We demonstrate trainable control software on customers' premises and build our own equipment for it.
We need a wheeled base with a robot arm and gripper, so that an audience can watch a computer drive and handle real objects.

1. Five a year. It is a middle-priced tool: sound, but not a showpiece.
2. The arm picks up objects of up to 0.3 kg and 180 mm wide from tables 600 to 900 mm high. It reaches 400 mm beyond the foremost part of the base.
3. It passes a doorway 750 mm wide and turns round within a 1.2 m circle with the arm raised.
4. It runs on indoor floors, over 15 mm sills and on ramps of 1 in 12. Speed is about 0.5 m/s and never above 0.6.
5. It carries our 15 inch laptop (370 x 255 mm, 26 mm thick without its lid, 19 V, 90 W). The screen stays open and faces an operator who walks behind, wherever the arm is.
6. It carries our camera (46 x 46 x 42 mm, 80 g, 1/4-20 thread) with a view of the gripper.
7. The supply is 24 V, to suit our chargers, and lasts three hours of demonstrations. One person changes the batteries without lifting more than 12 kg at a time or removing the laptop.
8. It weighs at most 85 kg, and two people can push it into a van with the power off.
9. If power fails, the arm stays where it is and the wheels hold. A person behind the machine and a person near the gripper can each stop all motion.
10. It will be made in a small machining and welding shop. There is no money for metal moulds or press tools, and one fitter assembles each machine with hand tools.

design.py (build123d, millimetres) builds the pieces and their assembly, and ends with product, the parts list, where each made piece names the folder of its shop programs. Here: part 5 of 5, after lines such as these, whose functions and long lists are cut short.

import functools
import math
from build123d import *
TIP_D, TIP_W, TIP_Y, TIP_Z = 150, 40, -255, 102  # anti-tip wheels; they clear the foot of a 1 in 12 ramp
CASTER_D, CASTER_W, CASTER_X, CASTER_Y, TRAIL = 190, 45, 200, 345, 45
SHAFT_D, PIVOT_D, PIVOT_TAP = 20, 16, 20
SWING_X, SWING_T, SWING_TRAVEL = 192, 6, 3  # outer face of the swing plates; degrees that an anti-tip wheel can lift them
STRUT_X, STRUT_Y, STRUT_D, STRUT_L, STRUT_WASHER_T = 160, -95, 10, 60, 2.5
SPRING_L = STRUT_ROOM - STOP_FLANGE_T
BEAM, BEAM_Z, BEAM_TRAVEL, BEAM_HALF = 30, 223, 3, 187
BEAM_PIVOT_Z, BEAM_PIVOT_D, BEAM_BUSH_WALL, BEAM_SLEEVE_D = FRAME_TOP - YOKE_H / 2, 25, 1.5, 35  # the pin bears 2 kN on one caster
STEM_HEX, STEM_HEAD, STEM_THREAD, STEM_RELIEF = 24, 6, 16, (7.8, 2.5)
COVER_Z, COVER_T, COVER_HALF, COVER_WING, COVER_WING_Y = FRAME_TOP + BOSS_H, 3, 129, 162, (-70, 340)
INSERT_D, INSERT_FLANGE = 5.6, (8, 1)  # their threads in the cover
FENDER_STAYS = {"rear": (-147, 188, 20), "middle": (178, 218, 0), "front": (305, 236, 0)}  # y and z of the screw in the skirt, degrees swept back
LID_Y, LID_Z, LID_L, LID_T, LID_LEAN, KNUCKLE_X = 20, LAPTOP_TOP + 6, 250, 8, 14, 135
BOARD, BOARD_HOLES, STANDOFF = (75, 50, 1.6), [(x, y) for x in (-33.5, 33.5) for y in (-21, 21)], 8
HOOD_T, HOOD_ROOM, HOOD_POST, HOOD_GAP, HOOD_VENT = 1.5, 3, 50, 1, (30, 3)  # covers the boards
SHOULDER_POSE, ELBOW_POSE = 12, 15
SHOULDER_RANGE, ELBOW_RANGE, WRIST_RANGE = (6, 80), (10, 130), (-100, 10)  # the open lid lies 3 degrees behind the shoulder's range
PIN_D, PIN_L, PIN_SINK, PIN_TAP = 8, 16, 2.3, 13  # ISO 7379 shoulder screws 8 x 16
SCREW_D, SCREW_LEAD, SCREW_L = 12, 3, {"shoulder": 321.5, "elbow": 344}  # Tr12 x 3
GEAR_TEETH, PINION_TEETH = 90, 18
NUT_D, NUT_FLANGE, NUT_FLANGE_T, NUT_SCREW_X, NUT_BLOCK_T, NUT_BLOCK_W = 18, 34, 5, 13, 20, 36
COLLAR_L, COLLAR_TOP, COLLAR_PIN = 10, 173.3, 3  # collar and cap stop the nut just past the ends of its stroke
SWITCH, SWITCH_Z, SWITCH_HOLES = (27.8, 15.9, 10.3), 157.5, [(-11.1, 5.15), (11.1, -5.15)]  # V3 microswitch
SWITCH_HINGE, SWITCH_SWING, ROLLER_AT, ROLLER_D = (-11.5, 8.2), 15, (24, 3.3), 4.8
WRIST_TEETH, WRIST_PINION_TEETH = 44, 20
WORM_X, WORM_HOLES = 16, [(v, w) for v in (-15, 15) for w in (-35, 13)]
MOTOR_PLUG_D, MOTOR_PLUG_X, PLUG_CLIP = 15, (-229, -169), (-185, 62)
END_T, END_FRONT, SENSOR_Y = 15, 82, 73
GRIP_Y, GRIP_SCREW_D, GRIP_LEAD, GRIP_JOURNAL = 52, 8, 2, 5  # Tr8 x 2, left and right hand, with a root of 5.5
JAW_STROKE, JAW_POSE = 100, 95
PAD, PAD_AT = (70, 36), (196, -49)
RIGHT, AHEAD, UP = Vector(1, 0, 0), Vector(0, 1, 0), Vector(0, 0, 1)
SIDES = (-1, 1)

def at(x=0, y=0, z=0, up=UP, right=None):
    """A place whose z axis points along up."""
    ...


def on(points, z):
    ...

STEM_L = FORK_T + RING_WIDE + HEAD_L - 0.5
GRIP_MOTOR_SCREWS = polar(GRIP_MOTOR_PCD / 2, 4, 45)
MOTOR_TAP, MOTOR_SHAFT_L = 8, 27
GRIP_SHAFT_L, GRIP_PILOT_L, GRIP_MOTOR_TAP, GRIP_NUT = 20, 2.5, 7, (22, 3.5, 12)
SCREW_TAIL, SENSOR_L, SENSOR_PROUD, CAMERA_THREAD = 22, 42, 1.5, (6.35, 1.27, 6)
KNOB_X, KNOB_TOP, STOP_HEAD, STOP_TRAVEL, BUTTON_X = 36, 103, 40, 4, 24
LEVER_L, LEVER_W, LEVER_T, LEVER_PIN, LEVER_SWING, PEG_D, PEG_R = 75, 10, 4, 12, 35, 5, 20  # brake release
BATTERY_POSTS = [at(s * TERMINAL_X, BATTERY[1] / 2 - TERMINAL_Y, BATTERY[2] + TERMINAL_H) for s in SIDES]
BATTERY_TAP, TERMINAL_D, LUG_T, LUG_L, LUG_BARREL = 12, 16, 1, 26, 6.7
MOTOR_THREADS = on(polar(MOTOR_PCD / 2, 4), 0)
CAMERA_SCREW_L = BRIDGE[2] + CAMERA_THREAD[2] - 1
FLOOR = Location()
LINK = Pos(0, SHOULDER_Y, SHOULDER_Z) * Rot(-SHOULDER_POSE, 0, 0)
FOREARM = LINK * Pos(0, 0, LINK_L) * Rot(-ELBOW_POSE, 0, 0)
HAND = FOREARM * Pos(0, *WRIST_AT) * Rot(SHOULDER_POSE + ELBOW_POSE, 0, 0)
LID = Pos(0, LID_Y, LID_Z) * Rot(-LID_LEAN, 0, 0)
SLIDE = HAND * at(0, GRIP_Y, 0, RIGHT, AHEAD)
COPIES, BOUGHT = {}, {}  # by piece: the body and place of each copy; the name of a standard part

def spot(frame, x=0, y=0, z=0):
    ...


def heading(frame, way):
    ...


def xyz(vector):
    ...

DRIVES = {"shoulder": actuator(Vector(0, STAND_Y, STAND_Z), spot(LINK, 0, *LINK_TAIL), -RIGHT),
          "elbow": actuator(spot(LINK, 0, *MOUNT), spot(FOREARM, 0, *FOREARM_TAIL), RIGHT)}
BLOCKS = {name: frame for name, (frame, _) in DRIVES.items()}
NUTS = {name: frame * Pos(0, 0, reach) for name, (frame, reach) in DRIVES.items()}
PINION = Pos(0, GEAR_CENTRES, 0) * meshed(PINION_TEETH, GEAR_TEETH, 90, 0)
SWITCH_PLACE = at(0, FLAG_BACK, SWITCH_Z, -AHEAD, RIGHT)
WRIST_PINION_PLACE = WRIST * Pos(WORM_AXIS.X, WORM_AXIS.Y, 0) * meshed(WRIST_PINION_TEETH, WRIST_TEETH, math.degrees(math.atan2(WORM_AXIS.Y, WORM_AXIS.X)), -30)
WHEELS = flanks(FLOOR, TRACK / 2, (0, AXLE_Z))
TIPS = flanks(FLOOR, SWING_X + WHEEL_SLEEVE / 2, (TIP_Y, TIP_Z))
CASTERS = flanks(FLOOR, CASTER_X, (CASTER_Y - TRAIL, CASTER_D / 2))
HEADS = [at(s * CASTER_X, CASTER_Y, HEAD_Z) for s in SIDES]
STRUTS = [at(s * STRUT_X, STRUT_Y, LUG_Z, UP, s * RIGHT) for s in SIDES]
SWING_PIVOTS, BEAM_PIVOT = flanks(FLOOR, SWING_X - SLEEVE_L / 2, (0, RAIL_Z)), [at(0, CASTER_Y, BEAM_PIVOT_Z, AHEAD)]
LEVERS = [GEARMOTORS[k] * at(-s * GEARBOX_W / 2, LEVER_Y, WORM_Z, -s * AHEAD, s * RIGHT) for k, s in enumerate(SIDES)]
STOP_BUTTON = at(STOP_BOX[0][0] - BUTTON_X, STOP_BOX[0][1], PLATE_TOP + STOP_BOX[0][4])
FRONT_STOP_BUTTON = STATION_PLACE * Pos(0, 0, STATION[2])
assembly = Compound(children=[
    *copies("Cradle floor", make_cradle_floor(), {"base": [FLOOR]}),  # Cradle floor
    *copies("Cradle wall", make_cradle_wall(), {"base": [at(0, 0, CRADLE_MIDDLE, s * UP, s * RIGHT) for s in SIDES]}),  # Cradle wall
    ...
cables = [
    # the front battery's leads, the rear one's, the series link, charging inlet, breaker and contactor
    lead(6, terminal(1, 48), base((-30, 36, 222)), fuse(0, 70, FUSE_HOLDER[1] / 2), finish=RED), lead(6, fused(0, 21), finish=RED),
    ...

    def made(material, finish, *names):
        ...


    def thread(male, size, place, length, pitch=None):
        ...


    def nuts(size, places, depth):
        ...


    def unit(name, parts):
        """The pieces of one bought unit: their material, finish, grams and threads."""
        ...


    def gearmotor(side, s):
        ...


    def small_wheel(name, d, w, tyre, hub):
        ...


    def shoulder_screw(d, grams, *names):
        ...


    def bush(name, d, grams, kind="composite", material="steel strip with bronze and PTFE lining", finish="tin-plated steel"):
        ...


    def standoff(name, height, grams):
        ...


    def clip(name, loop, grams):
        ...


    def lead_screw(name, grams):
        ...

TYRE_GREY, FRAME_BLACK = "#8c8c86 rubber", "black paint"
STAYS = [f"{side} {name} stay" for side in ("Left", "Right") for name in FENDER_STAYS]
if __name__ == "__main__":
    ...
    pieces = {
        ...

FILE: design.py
        **made("spring steel", "blackened steel", "Strut spring"),
        **made("steel C45", "blackened steel", "Wheel hub", "Caster stem"),
        **made("steel C45", "steel", "Screw pinion", "Wrist pinion", "Shoulder shaft", "Elbow shaft", "Wrist shaft"),
        **made("free-cutting steel 11SMnPb30", "steel", "Stem spacer", "Thin ring", "Wide ring", "Screw ring", "Stop collar", "Coupling", "Thrust collar"),
        **made("aluminium 6061-T6", "#3c3c3e paint", "Rim half"),
        **made("aluminium 6061-T6", "aluminium", "Seat adapter", "Base plate", "Rack post", "Left shoulder cheek", "Right shoulder cheek", "Cheek spacer", "Left link plate", "Right link plate",
               "Link spacer", "Left forearm bar", "Right forearm bar", "Forearm spacer", "Shoulder swing block", "Swing block", "Wrist saddle", "Wrist cheek", "Tie rod", "End block", "Stop post", "Stop plate"),
        **made("aluminium 6061-T6", "black anodised aluminium", "Shoulder nut block", "Elbow nut block"),
        **made("aluminium 7075-T6", "aluminium", "Screw gear", "Wrist gear"),
        **made("aluminium 6063-T6", "aluminium", "Gripper rail"),
        **made("aluminium 5052-H32", "aluminium", "Deck", "Laptop clip", "Board hood", "Switch bracket", "Camera bridge", "Left jaw", "Right jaw"),
        **made("ABS", "#96142a plastic", "Left fender", "Right fender"),
        **made("ABS", "black plastic", "Centre cover", "Battery door"),
        **made("PETG", "black plastic", "Mesh guard", "Wrist guard"),
        **made("acetal (POM)", "black plastic", "Motor housing", "Carriage", "Stop sleeve"),
        **made("acetal (POM)", "white plastic", "Screw cap"),
        **made("rubber", "black rubber", "Jaw pad"),
        **made("FR4", "green plastic", "Servo board"),
        **BOUGHT,
        **{name: {"bought": "BEARING 6001"} for name in ("Caster bearing", "Caster bearing race", "Joint bearing", "Joint bearing race")},
        **unit("angular contact ball bearing 708 AC 2RS, 8 x 22 x 7", {"Screw bearing": ("steel", "steel", 8), "Screw bearing race": ("steel", "steel", 4)}),
        **gearmotor("left", -1), **gearmotor("right", 1),
        **small_wheel("Anti-tip", TIP_D, TIP_W, 220, 110), **small_wheel("Caster", CASTER_D, CASTER_W, 330, 170),
        **unit("wheelchair tyre 3.00-4 (260 x 85), ribbed, foam-filled", {"Drive tyre": ("rubber", TYRE_GREY, 1250)}),
        **shoulder_screw(STRUT_D, 50, "Strut rod"), **shoulder_screw(PIN_D, 13, "Block pin", "Nut pin"),
        **bush("Beam bush", BEAM_PIVOT_D, 19), **bush("Pivot bush", PIVOT_D, 6), **bush("Trunnion bush", PIN_D, 3), **bush("End bush", GRIP_JOURNAL, 3.2, "oiled sintered", "bronze", "bronze"),
        **unit("thick washer M8, DIN 6340", {name: ("steel", "blackened steel", 11) for name in ("Pivot washer", "Axle washer")}),
        **unit("large washer M10, DIN 440", {"Beam washer": ("steel", "zinc steel", 19)}),
        **unit("large washer M10, ISO 7093", {"Strut washer": ("steel", "zinc steel", 12)}),
        **unit("thick washer M5, DIN 7349", {"Shaft washer": ("steel", "zinc steel", 2.4)}),
        **unit("ribbed insert for square tube 25 x 25 x 2", {"Tube plug": ("LDPE", "black plastic", 3)}),
        **unit("rubber washer M4, 12 x 1", {"Fender washer": ("rubber EPDM", "black rubber", 0.1)}),
        **unit("self-adhesive rubber washer M4, 12 x 3", {"Stay pad": ("rubber EPDM", "black rubber", 0.3)}),
        **unit("small washer M8, DIN 433", {"Tail washer": ("steel", "zinc steel", 1.5)}),
        **unit("parallel key A 5 x 5 x 25, DIN 6885", {"Axle key": ("steel", "steel", 4.7)}),
        **unit("parallel key A 4 x 4 x 8, DIN 6885", {"Wrist key": ("steel", "steel", 0.9)}),
        **unit("parallel key A 4 x 4 x 12, DIN 6885", {"Gear key": ("steel", "steel", 1.4)}),
        **unit("hardened dowel pin 4 m6 x 12, ISO 8734", {"Dowel": ("steel", "steel", 1.2)}),
        **unit("slotted spring pin 3 x 16, ISO 8752, 6.3 kN in double shear", {"Collar pin": ("spring steel", "blackened steel", 0.5)}),
        **unit("slotted spring pin 2.5 x 16, ISO 8752, 4.4 kN in double shear", {"Pinion pin": ("spring steel", "blackened steel", 0.4)}),
        **unit("knurled press-in threaded insert M4 x 3 for plastics, with flange", {"Fender nut": ("brass", "brass", 0.6, nuts(4, [at(z=INSERT_FLANGE[1])], COVER_T + INSERT_FLANGE[1]))}),
        **standoff("Standoff", STANDOFF, 1.7), **standoff("Hood standoff", HOOD_POST, 11),
        **unit("rubber grommet for a 50 mm hole, 50 x 43, 6 mm panel", {"Grommet": ("rubber", "black rubber", 8)}),
        **clip("Sensor clip", 3, 0.3), **clip("Signal clip", 4, 0.3), **clip("Motor lead clip", 5, 0.4), **clip("Small cable clip", 8, 0.7), **clip("Cable clip", 10, 0.8),
        **clip("Loop clip", 10, 0.8), **clip("Coupling clip", MOTOR_PLUG_D, 1.2), **clip("Harness clip", 16, 1.5),
        **unit("nylon cable tie 4.8 x 120", {name: ("PA6", "black plastic", 0.5) for name in ("Cable tie", "Post tie")}),
        **unit("releasable nylon cable tie 4.8 x 120", {"Fuse tie": ("PA6", "black plastic", 0.6)}),
        **unit("nylon cable tie 2.5 x 100", {"Bracket tie": ("PA6", "black plastic", 0.2)}),
        **unit("shorting plug JST XH, three poles, 2 and 3 bridged", {"Limit link": ("PA6", "white plastic", 0.3)}),
        **unit("metal in-line cable coupling 15 x 60, six poles, 30 V 3 A", {"Motor coupling": ("brass", "nickel", 28)}),
        **unit("button head screw 1/4-20 UNC x 8", {"Camera screw": ("steel", "zinc steel", 3.5, [thread(True, CAMERA_THREAD[0], FLOOR, CAMERA_SCREW_L, CAMERA_THREAD[1])])}),
        **unit("sealed lead battery 12 V 35 Ah, size U1, with handle", {"Battery": ("ABS", "dark grey plastic", 10500, nuts(6, BATTERY_POSTS, BATTERY_TAP))}),
        **unit("closed in-line holder with a MIDI fuse 50 A 32 V", {"Battery fuse": ("PA6", "black plastic", 35)}),
        **unit("insulating boot for an M6 battery terminal", {"Terminal boot": ("rubber", "black rubber", 2)}),
        **unit("crimp ring terminal M6, 4-6 mm2", {"Ring terminal": ("copper", "tin", 2)}),
        **unit("webbing strap 25 mm with cam buckle", {"Battery strap": ("fabric", "black fabric", 55)}),
        **unit("wheelchair drive controller 24 V 2 x 50 A, with brake outputs, encoder inputs and serial port", {"Drive controller": ("aluminium", "black paint", 750)}),
        **unit("wheelchair joystick module 24 V", {"Joystick": ("ABS", "black plastic", 380), "Joystick knob": ("ABS", "#d8d2a8 plastic", 20)}),
        **unit("DC-DC converter 24 V to 19 V 150 W", {"Laptop converter": ("aluminium", "aluminium", 850)}),
        **unit("DC-DC converter 24 V to 12 V 50 W", {"Hub converter": ("aluminium", "aluminium", 190)}),
        **unit("blade fuse block 32 V 100 A, two banks and a negative bus", {"Fuse block": ("PBT", "black plastic", 200)}),
        **unit("wheelchair charging inlet, XLR with inhibit contact and 10 A fuse, 24 V, in its box", {"Charging inlet": ("ABS", "black plastic", 55)}),
        **unit("switchable circuit breaker 24 V 40 A", {"Breaker": ("PBT", "black plastic", 90)}),
        **unit("contactor 80 A, coil 24 V 4 W with suppressor diode, and a normally open auxiliary contact", {"Contactor": ("PBT", "black plastic", 190)}),
        **unit("battery connector pair 50 A, two poles", {"Battery socket": ("PC", "grey plastic", 30), "Battery plug": ("PC", "grey plastic", 30)}),
        **unit("control station 24 V 3 A: latching emergency stop with 40 mm head, 1 NC, and start button, 1 NO",
               {"Stop box": ("PC", "dark grey plastic", 170), "Stop button": ("PC", "red plastic", 25), "Start button": ("PC", "green plastic", 12)}),
        **unit("latching emergency stop 24 V 3 A with 40 mm head, 1 NC, in a box 68 x 68 with an M20 gland",
               {"Front stop box": ("ABS", "grey plastic", 70), "Front stop lid": ("ABS", "yellow plastic", 45), "Front stop button": ("PC", "red plastic", 25)}),
        **unit("powered USB hub 12 V with RS-485 and RS-232 ports", {"USB hub": ("ABS", "grey plastic", 140)}),
        **unit("laptop computer 15 inch, 19 V 90 W, with torque hinges", {"Laptop": ("ABS", "#b4b4b8 plastic", 2150), "Laptop keyboard": ("ABS", "dark grey plastic", 130),
                                                                         "Laptop lid": ("ABS", "black plastic", 450), "Laptop screen": ("glass", "#124a96 plastic", 270),
                                                                         "Laptop webcam": ("ABS", "#b4b4b8 plastic", 1)}),
        **unit("USB camera 5 V with microphone, 1/4-20 mount", {"Camera": ("ABS", "black plastic", 80, [thread(False, CAMERA_THREAD[0], FLOOR, CAMERA_THREAD[2], CAMERA_THREAD[1])])}),
        **unit("brushed DC motor 54 mm, 24 V 60 W 3.7 A, 3200 rpm, 0.18 N m, with battery-free multi-turn absolute encoder (SSI, 5 V)",
               {"Screw motor": ("steel", "blackened steel", 1020, nuts(4, MOTOR_THREADS, MOTOR_TAP)), "Screw motor shaft": ("steel", "steel", 10)}),

        **unit("worm gear motor 24 V 0.8 A, 30 rpm, 1.8 N m, 58 x 40, with absolute encoder (PWM output)",
               {"Wrist motor": ("zinc", "blackened steel", 390, nuts(4, on(WORM_HOLES, 0), MOTOR_TAP)), "Wrist motor shaft": ("steel", "steel", 19)}),
        **unit("planetary gear motor 36 mm, 24 V 1.5 A, 1100 rpm, 0.2 N m, with encoder",
               {"Gripper motor": ("steel", "zinc steel", 337, nuts(3, on(GRIP_MOTOR_SCREWS, 0), GRIP_MOTOR_TAP)), "Gripper motor shaft": ("steel", "steel", 11)}),
        **unit("lead screw Tr12 x 3 with machined ends and bronze flange nut",
               {"Shoulder lead screw": lead_screw("shoulder", 225), "Lead screw": lead_screw("elbow", 240), "Lead screw nut": ("bronze", "bronze", 55)}),
        **unit("lead screw Tr8 x 2, left and right hand, with machined ends and brass flange nuts", {"Gripper screw": ("stainless steel", "stainless steel", 100), "Gripper nut": ("brass", "brass", 12)}),
        **unit("hardened shaft 6 h6 x 320", {"Guide rod": ("steel", "chrome", 71)}),
        **unit("V3 limit switch with a roller lever and gold contacts, normally closed, 1 to 100 mA", {"Home switch": ("PBT", "black plastic", 6), "Home switch lever": ("stainless steel 304", "stainless steel", 0.6)}),
        **unit("inductive proximity sensor M8 x 1, 10-30 V, NPN normally closed, flush, 2 mm on all metals (factor 1)", {"Jaw sensor": ("brass", "black plastic", 14, [thread(True, 8, at(z=SENSOR_L), SENSOR_L + SENSOR_PROUD, 1)])}),
    }
    pieces["End block"]["threads"] = [thread(False, 8, at(SENSOR_Y - GRIP_Y), END_T, 1)]
    pieces["Caster stem"]["threads"] = [thread(True, 10, at(z=STEM_L + STEM_THREAD), STEM_THREAD - STEM_RELIEF[1])]

    # ============================================================ joins and joints
    def named(name):
        return [(f"{name}-{n}", body, place) for n, (body, place) in enumerate(COPIES[name], 1)]

    def joined(kind, name, *others):
        """Each copy is joined to the one of the others that lies on its body and on its side."""
        mates = [mate for other in others for mate in named(other)]
        return [[copy, min((abs(p.position.X - place.position.X), mate) for mate, b, p in mates if b == body)[1], kind] for copy, body, place in named(name)]

    def joint(name, on_body, moves, place, kind="hinge", way=UP, **more):
        return {"name": name, "type": kind, "on": on_body, "moves": moves, "at": xyz(place.position), "axis": xyz(heading(place, way)), **more}

    def level(place):
        return Pos(place.position)

    bodies = {"base": []}
    for name in COPIES:
        for copy, body, _ in named(name):
            bodies.setdefault(body, []).append(copy)

    SIDE_PLATES = [f"{side} {name}" for name in ("shoulder cheek", "link plate", "forearm bar") for side in ("Left", "Right")]
    DRIVE_PIECES = {"shoulder": ("Shoulder swing block", "Shoulder lead screw"), "elbow": ("Swing block", "Lead screw")}
    joins = [
        *(join for other in ("Rear member", "Front member", "Cross shaft") for join in joined("weld", "Side rail", other)),
        *joined("weld", "Cradle wall", "Cradle floor"), *([f"Cradle wall-{n}", f"Side rail-{n}", "weld"] for n in (1, 2)), *joined("weld", "Fork leg", "Fork crown"),
        *joined("weld", "Member cap", "Front member"), *joined("press", "Tube plug", "Side rail"),
        *joined("weld", "Beam pin", "Front member"), *joined("weld", "Seat boss", "Side rail"), *joined("weld", "Spring perch", "Side rail"),
        *joined("weld", "Perch gusset", "Spring perch"), *joined("weld", "Perch gusset", "Side rail"),
        *joined("weld", "Spring lug", "Swing plate"), *joined("weld", "Pivot sleeve", "Swing plate"), *joined("weld", "Beam sleeve", "Caster beam"), *joined("weld", "Head tube", "Caster beam"),
        *joined("weld", "Cradle wall", "Socket strip"), *([f"{stay}-1", f"Side rail-{1 + k // len(FENDER_STAYS)}", "weld"] for k, stay in enumerate(STAYS)),
        *([f"Stay nut-{n}", f"{stay}-1", "press"] for n, stay in enumerate(STAYS, 1)),
        *([f"Door nut-{n}", f"Cradle wall-{(n + 1) // 2}", "press"] for n in range(1, 5)), *joined("press", "Controller nut", "Cradle floor"), *joined("press", "Deck nut", "Deck"),
        *joined("press", "Cheek nut", "Base plate"), *joined("press", "Fender nut", "Centre cover"), *joined("press", "Dowel", "Right shoulder cheek", "Wrist saddle"),
        *joined("press", "Collar pin", "Stop collar"), *joined("press", "Pinion pin", "Wrist pinion"),
        *joined("press", "Pivot bush", "Pivot sleeve"), *joined("press", "Beam bush", "Beam sleeve"), *joined("press", "Trunnion bush", *SIDE_PLATES), *joined("press", "End bush", "End block"),
        *joined("press", "Caster bearing", "Head tube"), *joined("press", "Screw bearing", "Shoulder swing block", "Swing block"), *joined("press", "Joint bearing", *SIDE_PLATES),
        # the laptop is also gripped by its four clips
        *joined("rests", "Battery", "Cradle floor"), *joined("tie", "Battery", "Battery strap"), *joined("rests", "Laptop", "Deck"), *joined("tie", "Cable tie", "Deck"),
        *joined("tie", "Fuse tie", "Socket strip"), *joined("tie", "Battery fuse", "Fuse tie"), *joined("tie", "Post tie", "Stop post"), *joined("tie", "Bracket tie", "Switch bracket"),
        *joined("clamp", "Motor coupling", "Coupling clip"), *([f"Terminal boot-{n}", f"Battery-{2 - n % 2}", "press"] for n in range(1, 5)),
        *joined("glue", "Jaw pad", "Left jaw", "Right jaw"), *joined("glue", "Thrust collar", "Gripper screw"),
    ]

    joints, stops, loops, couples, followers, springs = [], [], [], [], [], []
    for k, side in enumerate(("left", "right")):
        arm, strut, lever = f"{side} swing arm", STRUTS[k], [f"{side.title()} gearmotor-1", f"{side.title()} gearmotor lever-1"]
        joints += [
            joint(f"{side} swing", "base", arm, level(SWING_PIVOTS[k]), way=RIGHT, range=[-SWING_TRAVEL, 0]),
            joint(f"{side} wheel", arm, f"{side} wheel", level(WHEELS[k]), way=-RIGHT),
            joint(f"{side} anti-tip wheel", arm, f"{side} anti-tip wheel", level(TIPS[k]), way=-RIGHT),
            joint(f"{side} brake lever", arm, f"{side} brake lever", LEVERS[k], range=[0, LEVER_SWING], holds_by=lever),
        ]
        stops += [{"joint": f"{side} swing", "at": angle, "between": [f"Spring lug-{k + 1}", f"{stop}-{k + 1}"]} for angle, stop in ((-SWING_TRAVEL, "Stop sleeve"), (0, "Strut washer"))]
        stops += [{"joint": f"{side} brake lever", "at": angle, "between": lever} for angle in (0, LEVER_SWING)]
        springs.append({"copy": f"Strut spring-{k + 1}", "from": [arm, xyz(spot(strut, z=SWING_T))], "to": ["base", xyz(spot(strut, z=SWING_T + SPRING_L))]})
    # the beam rocks freely as one caster rides over a sill, and the frame rises with it
    joints.append(joint("caster beam", "base", "caster beam", BEAM_PIVOT[0], range=[-BEAM_TRAVEL, BEAM_TRAVEL]))
    for k, (s, side) in enumerate(zip(SIDES, ("left", "right"))):
        joints += [joint(f"{side} swivel", "caster beam", f"{side} fork", HEADS[k]), joint(f"{side} caster wheel", f"{side} fork", f"{side} caster wheel", level(CASTERS[k]), way=-RIGHT)]
        stops.append({"joint": "caster beam", "at": -s * BEAM_TRAVEL, "between": ["Caster beam-1", f"Side rail-{k + 1}"]})

    LID_SHUT = 90 + LID_LEAN
    joints += [
        joint("lid", "base", "lid", LID, way=RIGHT, range=[0, LID_SHUT], holds_by=["Laptop-1", "Laptop lid-1"]),
        joint("stop button", "base", "stop button", STOP_BUTTON, "slide", range=[-STOP_TRAVEL, 0], holds_by=["Stop box-1", "Stop button-1"]),
        joint("front stop button", "base", "front stop button", FRONT_STOP_BUTTON, "slide", range=[-STOP_TRAVEL, 0], holds_by=["Front stop lid-1", "Front stop button-1"]),
        joint("shoulder", "base", "lower link", LINK, way=-RIGHT, range=[a - SHOULDER_POSE for a in SHOULDER_RANGE]),
        joint("elbow", "lower link", "forearm", FOREARM, way=-RIGHT, range=[a - ELBOW_POSE for a in ELBOW_RANGE]),
        joint("wrist", "forearm", "hand", HAND, way=-RIGHT, range=list(WRIST_RANGE)),
        joint("wrist pinion", "forearm", "wrist pinion", WRIST_PINION_PLACE),
        joint("gripper", "hand", "right jaw", SLIDE, "slide", range=[-JAW_POSE, JAW_STROKE - JAW_POSE]),
        joint("left jaw", "hand", "left jaw", SLIDE, "slide", -UP),
        joint("gripper screw", "hand", "gripper screw", SLIDE),
    ]
    stops += [{"joint": "lid", "at": LID_SHUT, "between": ["Laptop lid-1", "Laptop-1"]},
              {"joint": "gripper", "at": -JAW_POSE, "between": ["Jaw pad-2", "Jaw pad-1"]},
              {"joint": "gripper", "at": JAW_STROKE - JAW_POSE, "between": ["Carriage-2", "End bush-1"]}]
    couples += [{"follows": "wrist pinion", "drive": "wrist", "ratio": WRIST_TEETH / WRIST_PINION_TEETH, "between": ["Wrist pinion-1", "Wrist gear-1"]},
                {"follows": "gripper screw", "drive": "gripper", "ratio": -360 / GRIP_LEAD, "between": ["Gripper screw-1", "Gripper nut-2"], "unit": True},
                {"follows": "left jaw", "drive": "gripper screw", "ratio": -GRIP_LEAD / 360, "between": ["Gripper nut-1", "Gripper screw-1"], "unit": True}]
    for n, (name, parent, driven) in enumerate((("shoulder", "base", "lower link"), ("elbow", "lower link", "forearm")), 1):
        block = BLOCKS[name]
        joints += [
            joint(f"{name} block", parent, f"{name} block", level(block), way=RIGHT),
            joint(f"{name} nut", f"{name} block", f"{name} nut", NUTS[name], "slide"),
            joint(f"{name} screw", f"{name} block", f"{name} screw", block),
            joint(f"{name} pinion", f"{name} block", f"{name} pinion", block * PINION),
            joint(f"{name} switch", f"{name} block", f"{name} switch", block * SWITCH_PLACE * Pos(*SWITCH_HINGE, SWITCH[2] / 2), way=-UP, range=[0, SWITCH_SWING]),
        ]
        loops.append({"between": [f"{name} nut", driven], "at": xyz(NUTS[name].position), "axis": xyz(RIGHT)})
        couples += [{"follows": f"{name} screw", "drive": f"{name} nut", "ratio": -360 / SCREW_LEAD, "between": [f"{DRIVE_PIECES[name][1]}-1", f"Lead screw nut-{n}"], "unit": True},
                    {"follows": f"{name} pinion", "drive": f"{name} screw", "ratio": -GEAR_TEETH / PINION_TEETH, "between": [f"Screw pinion-{n}", f"Screw gear-{n}"]}]
        stops += [{"joint": f"{name} nut", "at": round(reach - DRIVES[name][1], 2), "between": [f"Lead screw nut-{n}", f"{stop}-{n}"]}
                  for stop, reach in (("Stop collar", COLLAR_TOP + NUT_BLOCK_T / 2), ("Screw cap", SCREW_L[name] - NUT_BLOCK_T / 2 - NUT_FLANGE_T))]
        followers.append({"joint": f"{name} switch", "between": [f"Home switch lever-{n}", f"{name.title()} nut block-1"], "toward": -1})

    # The screw actuators push 665 N (0.18 N m x 5 x 0.97 x 2 pi x 0.365 / 3 mm) at 32 mm/s, and 1.6 times that at the boards' 6 A; the screws lock themselves.
    # The elbow's lever is 36 to 83 mm and the shoulder's 78 to 100 mm. The elbow is rated at its shortest, the shoulder at full reach, on 81 mm
    # Each range is the controller's; 1.3 to 1.6 mm of stroke beyond its ends the nut meets the pinned collar or the cap, which take the peak force.
    drives = [
        *({"joint": f"{side} wheel", "by": [f"{side.title()} gearmotor-1", f"{side.title()} gearmotor shaft-1"], "rated": 16, "peak": 40, "speed": 240, "brake": True} for side in ("left", "right")),
        {"joint": "shoulder", "by": ["Screw motor-1", "Screw motor shaft-1"], "rated": 54, "peak": 85, "speed": 18},
        {"joint": "elbow", "by": ["Screw motor-2", "Screw motor shaft-2"], "rated": 23, "peak": 38, "speed": 22},
        {"joint": "wrist", "by": ["Wrist motor-1", "Wrist motor shaft-1"], "rated": 3.7, "peak": 7, "speed": 65},
        {"joint": "gripper", "by": ["Gripper motor-1", "Gripper motor shaft-1"], "rated": 40, "peak": 90, "speed": 30},
    ]

    # ============================================================ order of assembly
    def fit(*parts, of="", side=0, only=None, way=UP, travel=50):
        """Steps that bring these pieces together, each copy along its own axis; of names the body, side the side."""
        steps = {}
        for n, (body, place) in enumerate(COPIES[parts[0]], 1):
            if of in body and side * place.position.X >= 0 and (only is None or n in only):
                steps.setdefault(tuple(xyz(heading(place, way))), []).extend(f"{part}-{n}" for part in parts)
        return [{"put": put, "from": list(direction), "travel": travel} for direction, put in steps.items()]

    def fit_each(*names, **how):
        return [step for name in names for step in fit(name, **how)]

    def group(name, way, travel, *steps):
        return [{"group": name, "steps": sum(steps, [])}, {"put": ["@" + name], "from": xyz(way), "travel": travel}]

    def tied(*names):
        return [{"put": [copy for copy, *_ in named(name)], "in_place": "tied"} for name in names]

    def swing_arm(s, side):
        motor = f"{side.title()} gearmotor"
        return sum([
            group(f"{side} swing arm", s * RIGHT, 200, fit("Swing plate", side=s), fit("Pivot sleeve", of=side, way=-UP), fit("Spring lug", side=s, way=-RIGHT), fit("Pivot bush", of=side),
                  fit(motor, f"{motor} shaft", f"{motor} lever", way=-s * RIGHT, travel=100), fit("Gearmotor screw", side=s),
                  fit("Anti-tip sleeve", "Anti-tip hub", "Anti-tip tyre", side=s), fit_each("Anti-tip bolt", "Anti-tip nut", side=s, travel=90)),
            fit_each("Pivot washer", "Pivot bolt", side=s),
            [{"group": f"{side} spring", "steps": fit("Stop sleeve", side=s) + fit("Strut spring", side=s, way=-UP)}, {"put": [f"@{side} spring"], "path": [xyz(AHEAD * 40), xyz(UP * 100)]}],
            group(f"{side} strut", -UP, 90, fit("Strut rod", side=s), fit("Strut washer", side=s, travel=90)),
            fit("Axle key", side=s, travel=10),
            group(f"{side} wheel", s * RIGHT, 120, fit("Drive tyre", side=s), fit("Rim half", side=s, travel=80), fit("Wheel hub", side=s, way=-UP, travel=80), fit("Rim bolt", side=s)),
            fit_each("Axle washer", "Axle bolt", side=s)], [])

    def caster(s, side, n):
        return sum([
            fit("Caster bearing", "Caster bearing race", only=[2 * n]), fit("Stem spacer", side=s, way=-UP), fit("Caster bearing", "Caster bearing race", only=[2 * n - 1]),
            group(f"{side} fork", -UP, 90, fit("Fork crown", side=s), fit("Fork leg", side=s, way=-AHEAD), fit("Caster stem", side=s, way=-UP, travel=200), fit("Wide ring", of=side, travel=70)),
            fit_each("Stem washer", "Stem nut", side=s), fit("Caster sleeve", "Caster hub", "Caster tyre", side=s, way=-s * AHEAD, travel=130),
            fit_each("Caster bolt", "Caster nut", side=s, travel=90)], [])

    def screw_drive(name, n, way, travel):
        block, (swing, screw) = BLOCKS[name], DRIVE_PIECES[name]
        return group(
            f"{name} actuator", way, travel, fit(swing),
            fit("Screw bearing", "Screw bearing race", only=[2 * n]), fit("Screw ring", of=name, way=-UP), fit("Screw bearing", "Screw bearing race", only=[2 * n - 1]),
            fit("Screw motor", "Screw motor shaft", of=name, way=-UP), fit_each("Motor screw", "Screw pinion", "Pinion set screw", of=name),
            group(f"{name} screw", heading(block, UP), 70, [{"put": [f"{screw}-1", f"Lead screw nut-{n}"]}], fit(f"{name.title()} nut block", way=-UP, travel=360),
                  fit("Flange screw", of=name, travel=20), fit_each("Screw cap", "Cap screw", of=name), fit("Stop collar", of=name, way=-UP, travel=210), fit("Collar pin", of=name),
                  fit("Screw gear", of=name, way=-UP, travel=70), fit("Gear set screw", of=name)),
            fit_each("Tail washer", "Tail nut", of=name), fit("Mesh guard", of=name, travel=30), fit("Mesh guard screw", of=name, travel=35),
            group(f"{name} switch", heading(block, AHEAD), 120, fit("Switch bracket", of=name), fit("Home switch", "Home switch lever", of=name), fit_each("Switch screw", "Switch nut", of=name)),
            fit("Bracket screw", of=name))

    def side_plate(name, body, s):
        return group(name.lower(), s * RIGHT, 60, fit(name), fit("Joint bearing", "Joint bearing race", of=body, side=s), fit("Trunnion bush", of=body, side=s),
                     fit_each("Cable clip", "Small cable clip", "Cable clip screw", "Loop clip", "Loop clip screw", of=body, side=s))

    slide = group(
        "gripper slide", AHEAD, 80, [{"put": ["Gripper screw-1", "Gripper nut-1", "Gripper nut-2"]}], fit("Carriage", way=-UP, travel=130), fit("Gripper nut screw"), fit("Thrust collar"), fit("Guide rod", travel=340),
        group("end block", RIGHT, 50, fit("End block"), fit("End bush"), fit_each("Jaw sensor", "Sensor nut")),
        group("gripper motor", -RIGHT, 60, fit("Gripper motor", "Gripper motor shaft"), fit("Coupling"), fit("Coupling set screw", only=[1]), fit("Motor housing", travel=90), fit("Gripper motor screw")),
        fit("Coupling set screw", only=[2]))
    forearm = group(
        "forearm", -RIGHT, 140, side_plate("Right forearm bar", "forearm", 1),
        group("wrist shaft", -RIGHT, 60, fit("Wrist shaft"), fit("Gear key"), fit("Wrist gear", travel=60)), fit("Wrist guard", way=-UP, travel=110), fit("Wrist guard screw"),
        group("wrist drive", -RIGHT, 120, fit("Wrist saddle"), fit("Dowel", of="forearm"), fit("Wrist motor", "Wrist motor shaft", way=-UP),
              fit_each("Wrist motor screw", "Wrist pinion"), fit("Pinion pin", travel=20)),
        fit("Saddle screw"), fit_each("Elbow shaft", "Forearm spacer", way=-UP), side_plate("Left forearm bar", "forearm", -1), fit("Spacer screw", of="forearm"),
        fit("Wide ring", of="hand"), fit("Wrist key"), fit("Wrist cheek", side=-1, way=-UP), fit("Wrist cheek", side=1), fit_each("Shaft washer", "Shaft screw", of="hand"),
        fit("Tie rod", way=heading(COPIES["Tie rod"][0][1].inverse(), UP)), fit("Tie screw"),
        group("rail", AHEAD, 50, fit("Gripper rail"), fit_each("Small cable clip", "Back clip screw", "Signal clip", "Motor lead clip", "Sensor clip", "Rail clip screw", of="hand")),
        fit("Rail screw"), slide, fit("End screw"),
        group("motor coupling", -UP, 40, fit("Coupling clip"), fit("Motor coupling", travel=80)), fit("Coupling clip screw"),
        *(group(f"{side} jaw", AHEAD, 50, fit(f"{side.title()} jaw"), fit("Jaw pad", side=s, way=-UP)) for s, side in zip(SIDES, ("left", "right"))), fit("Jaw screw"),
        group("camera", UP, 70, fit("Camera bridge"), fit("Camera", way=-UP), fit("Camera screw")), fit("Bridge screw"), fit("Thin ring"))
    arm = group(
        "arm", UP, 200, side_plate("Right link plate", "lower link", 1), fit_each("Shoulder shaft", "Link spacer", way=-UP), forearm, side_plate("Left link plate", "lower link", -1),
        fit("Spacer screw", of="lower link"), fit_each("Shaft washer", "Shaft screw", of="forearm"),
        screw_drive("elbow", 2, heading(LINK, -AHEAD), 200), fit_each("Block pin", "Nut pin", of="elbow"),
        screw_drive("shoulder", 1, -UP, 200), fit("Nut pin", of="shoulder"), fit("Wide ring", of="lower link"),
        side_plate("Right shoulder cheek", "base", 1), fit("Dowel", of="base", way=-UP), fit("Cheek spacer", way=-UP, travel=160), side_plate("Left shoulder cheek", "base", -1),
        fit("Spacer screw", of="base"), fit("Block pin", of="shoulder"), fit_each("Shaft washer", "Shaft screw", of="lower link"))
    order = sum([
        fit("Cradle floor"), fit("Cradle wall", way=RIGHT), fit_each("Door nut", "Controller nut"), fit_each("Side rail", "Rear member", "Front member", way=AHEAD, travel=80), fit("Cross shaft", travel=400),
        fit_each("Member cap", "Beam pin", "Seat boss"), fit("Spring perch", way=RIGHT), fit("Perch gusset", way=AHEAD), fit("Socket strip", way=-UP),
        *(fit(stay, way=RIGHT if stay.startswith("Right") else -RIGHT) for stay in STAYS), fit("Stay nut", travel=8),
        fit("Tube plug"), fit("Drive controller"), fit("Controller screw"), fit("Battery socket", way=-UP), fit("Socket screw"),
        swing_arm(-1, "left"), swing_arm(1, "right"),
        group("caster beam", AHEAD, 200, fit("Caster beam"), fit_each("Beam sleeve", "Head tube", "Beam bush"), caster(-1, "left", 1), caster(1, "right", 2)),
        fit_each("Beam washer", "Beam bolt"),
        *(group(f"battery {n}", -AHEAD, travel, fit("Battery", only=[n]), fit_each("Ring terminal", "Terminal bolt", "Terminal boot", only=[n, n + 2])) for n, travel in ((2, 400), (1, 270))),
        tied("Battery strap"), fit("Battery fuse", way=-AHEAD, travel=130), tied("Fuse tie"), fit("Battery plug", way=-AHEAD, travel=80), fit_each("Battery door", "Door screw"),
        group("cover", UP, 60, fit("Centre cover"), fit("Fender nut")), fit("Seat adapter"),
        group("rack", UP, 60, fit("Base plate"), fit_each("Cheek nut", "Grommet", "Rack post", "Post screw", "Stop post", "Stop post screw")), fit("Plate bolt"), fit("Stay pad"),
        *(fit(f"{side} fender", way=s * RIGHT, travel=200) for s, side in zip(SIDES, ("Left", "Right"))), fit_each("Fender washer", "Fender screw", "Stay screw"),
        arm, fit("Cheek bolt"), fit_each("Laptop converter", "Hub converter", "Fuse block", "Charging inlet", "Breaker", "Contactor"),
        fit("Joystick", "Joystick knob"), fit("Stop box", "Stop button", "Start button"), fit_each("Box screw", "Joystick bolt", "Joystick nut", "Harness clip", "Harness clip screw"),
        fit_each("Stop plate", "Stop plate screw", "Front stop box", "Front stop screw"), fit("Front stop lid", "Front stop button"),
        fit_each("Signal clip", "Sensor clip", "Lead clip screw", of="base"), tied("Post tie", "Bracket tie"),
        fit_each("Standoff", "Servo board", "Board screw", "Limit link", "Hood standoff"), fit("Board hood", travel=80), fit("Hood screw"),
        group("deck", UP, 60, fit("Deck"), fit("Deck nut")), fit("Deck screw"), tied("Cable tie"),
        fit("Laptop", "Laptop keyboard", "Laptop lid", "Laptop screen", "Laptop webcam"), fit("Laptop clip", way=RIGHT), fit_each("Clip screw", "USB hub", "Hub screw")], [])

    product = {
        "name": "Skilligent demonstrator: power-chair base with arm",
        "yearly": 5,
        "pieces": pieces, "bodies": bodies, "joins": joins, "joints": joints, "stops": stops, "loops": loops, "couples": couples, "followers": followers, "springs": springs,
        "drives": drives,
        "tools": [{"on": "Gripper rail-1", "at": xyz(spot(HAND, 0, *PAD_AT)), "payload_kg": 0.3}],
        "rolls": {"along": xyz(AHEAD), "wheels": [[f"{side} {wheel}", f"{tyre}-{n}"] for wheel, tyre in (("wheel", "Drive tyre"), ("caster wheel", "Caster tyre")) for n, side in enumerate(("left", "right"), 1)]},
        "cables": cables,
        "order": order,
        "show": [{"move": {"roll": 300}, "seconds": 1.2},
                 {"move": {"shoulder": 25, "elbow": 62, "wrist": -87}, "seconds": 2.9},
                 {"move": {"gripper": -55}, "seconds": 1.9},
                 {"move": {"shoulder": 5, "elbow": 30, "wrist": -35, "roll": 0}, "seconds": 1.5}],
        "spec": {"grams": 66000, "volts": 24},
    }
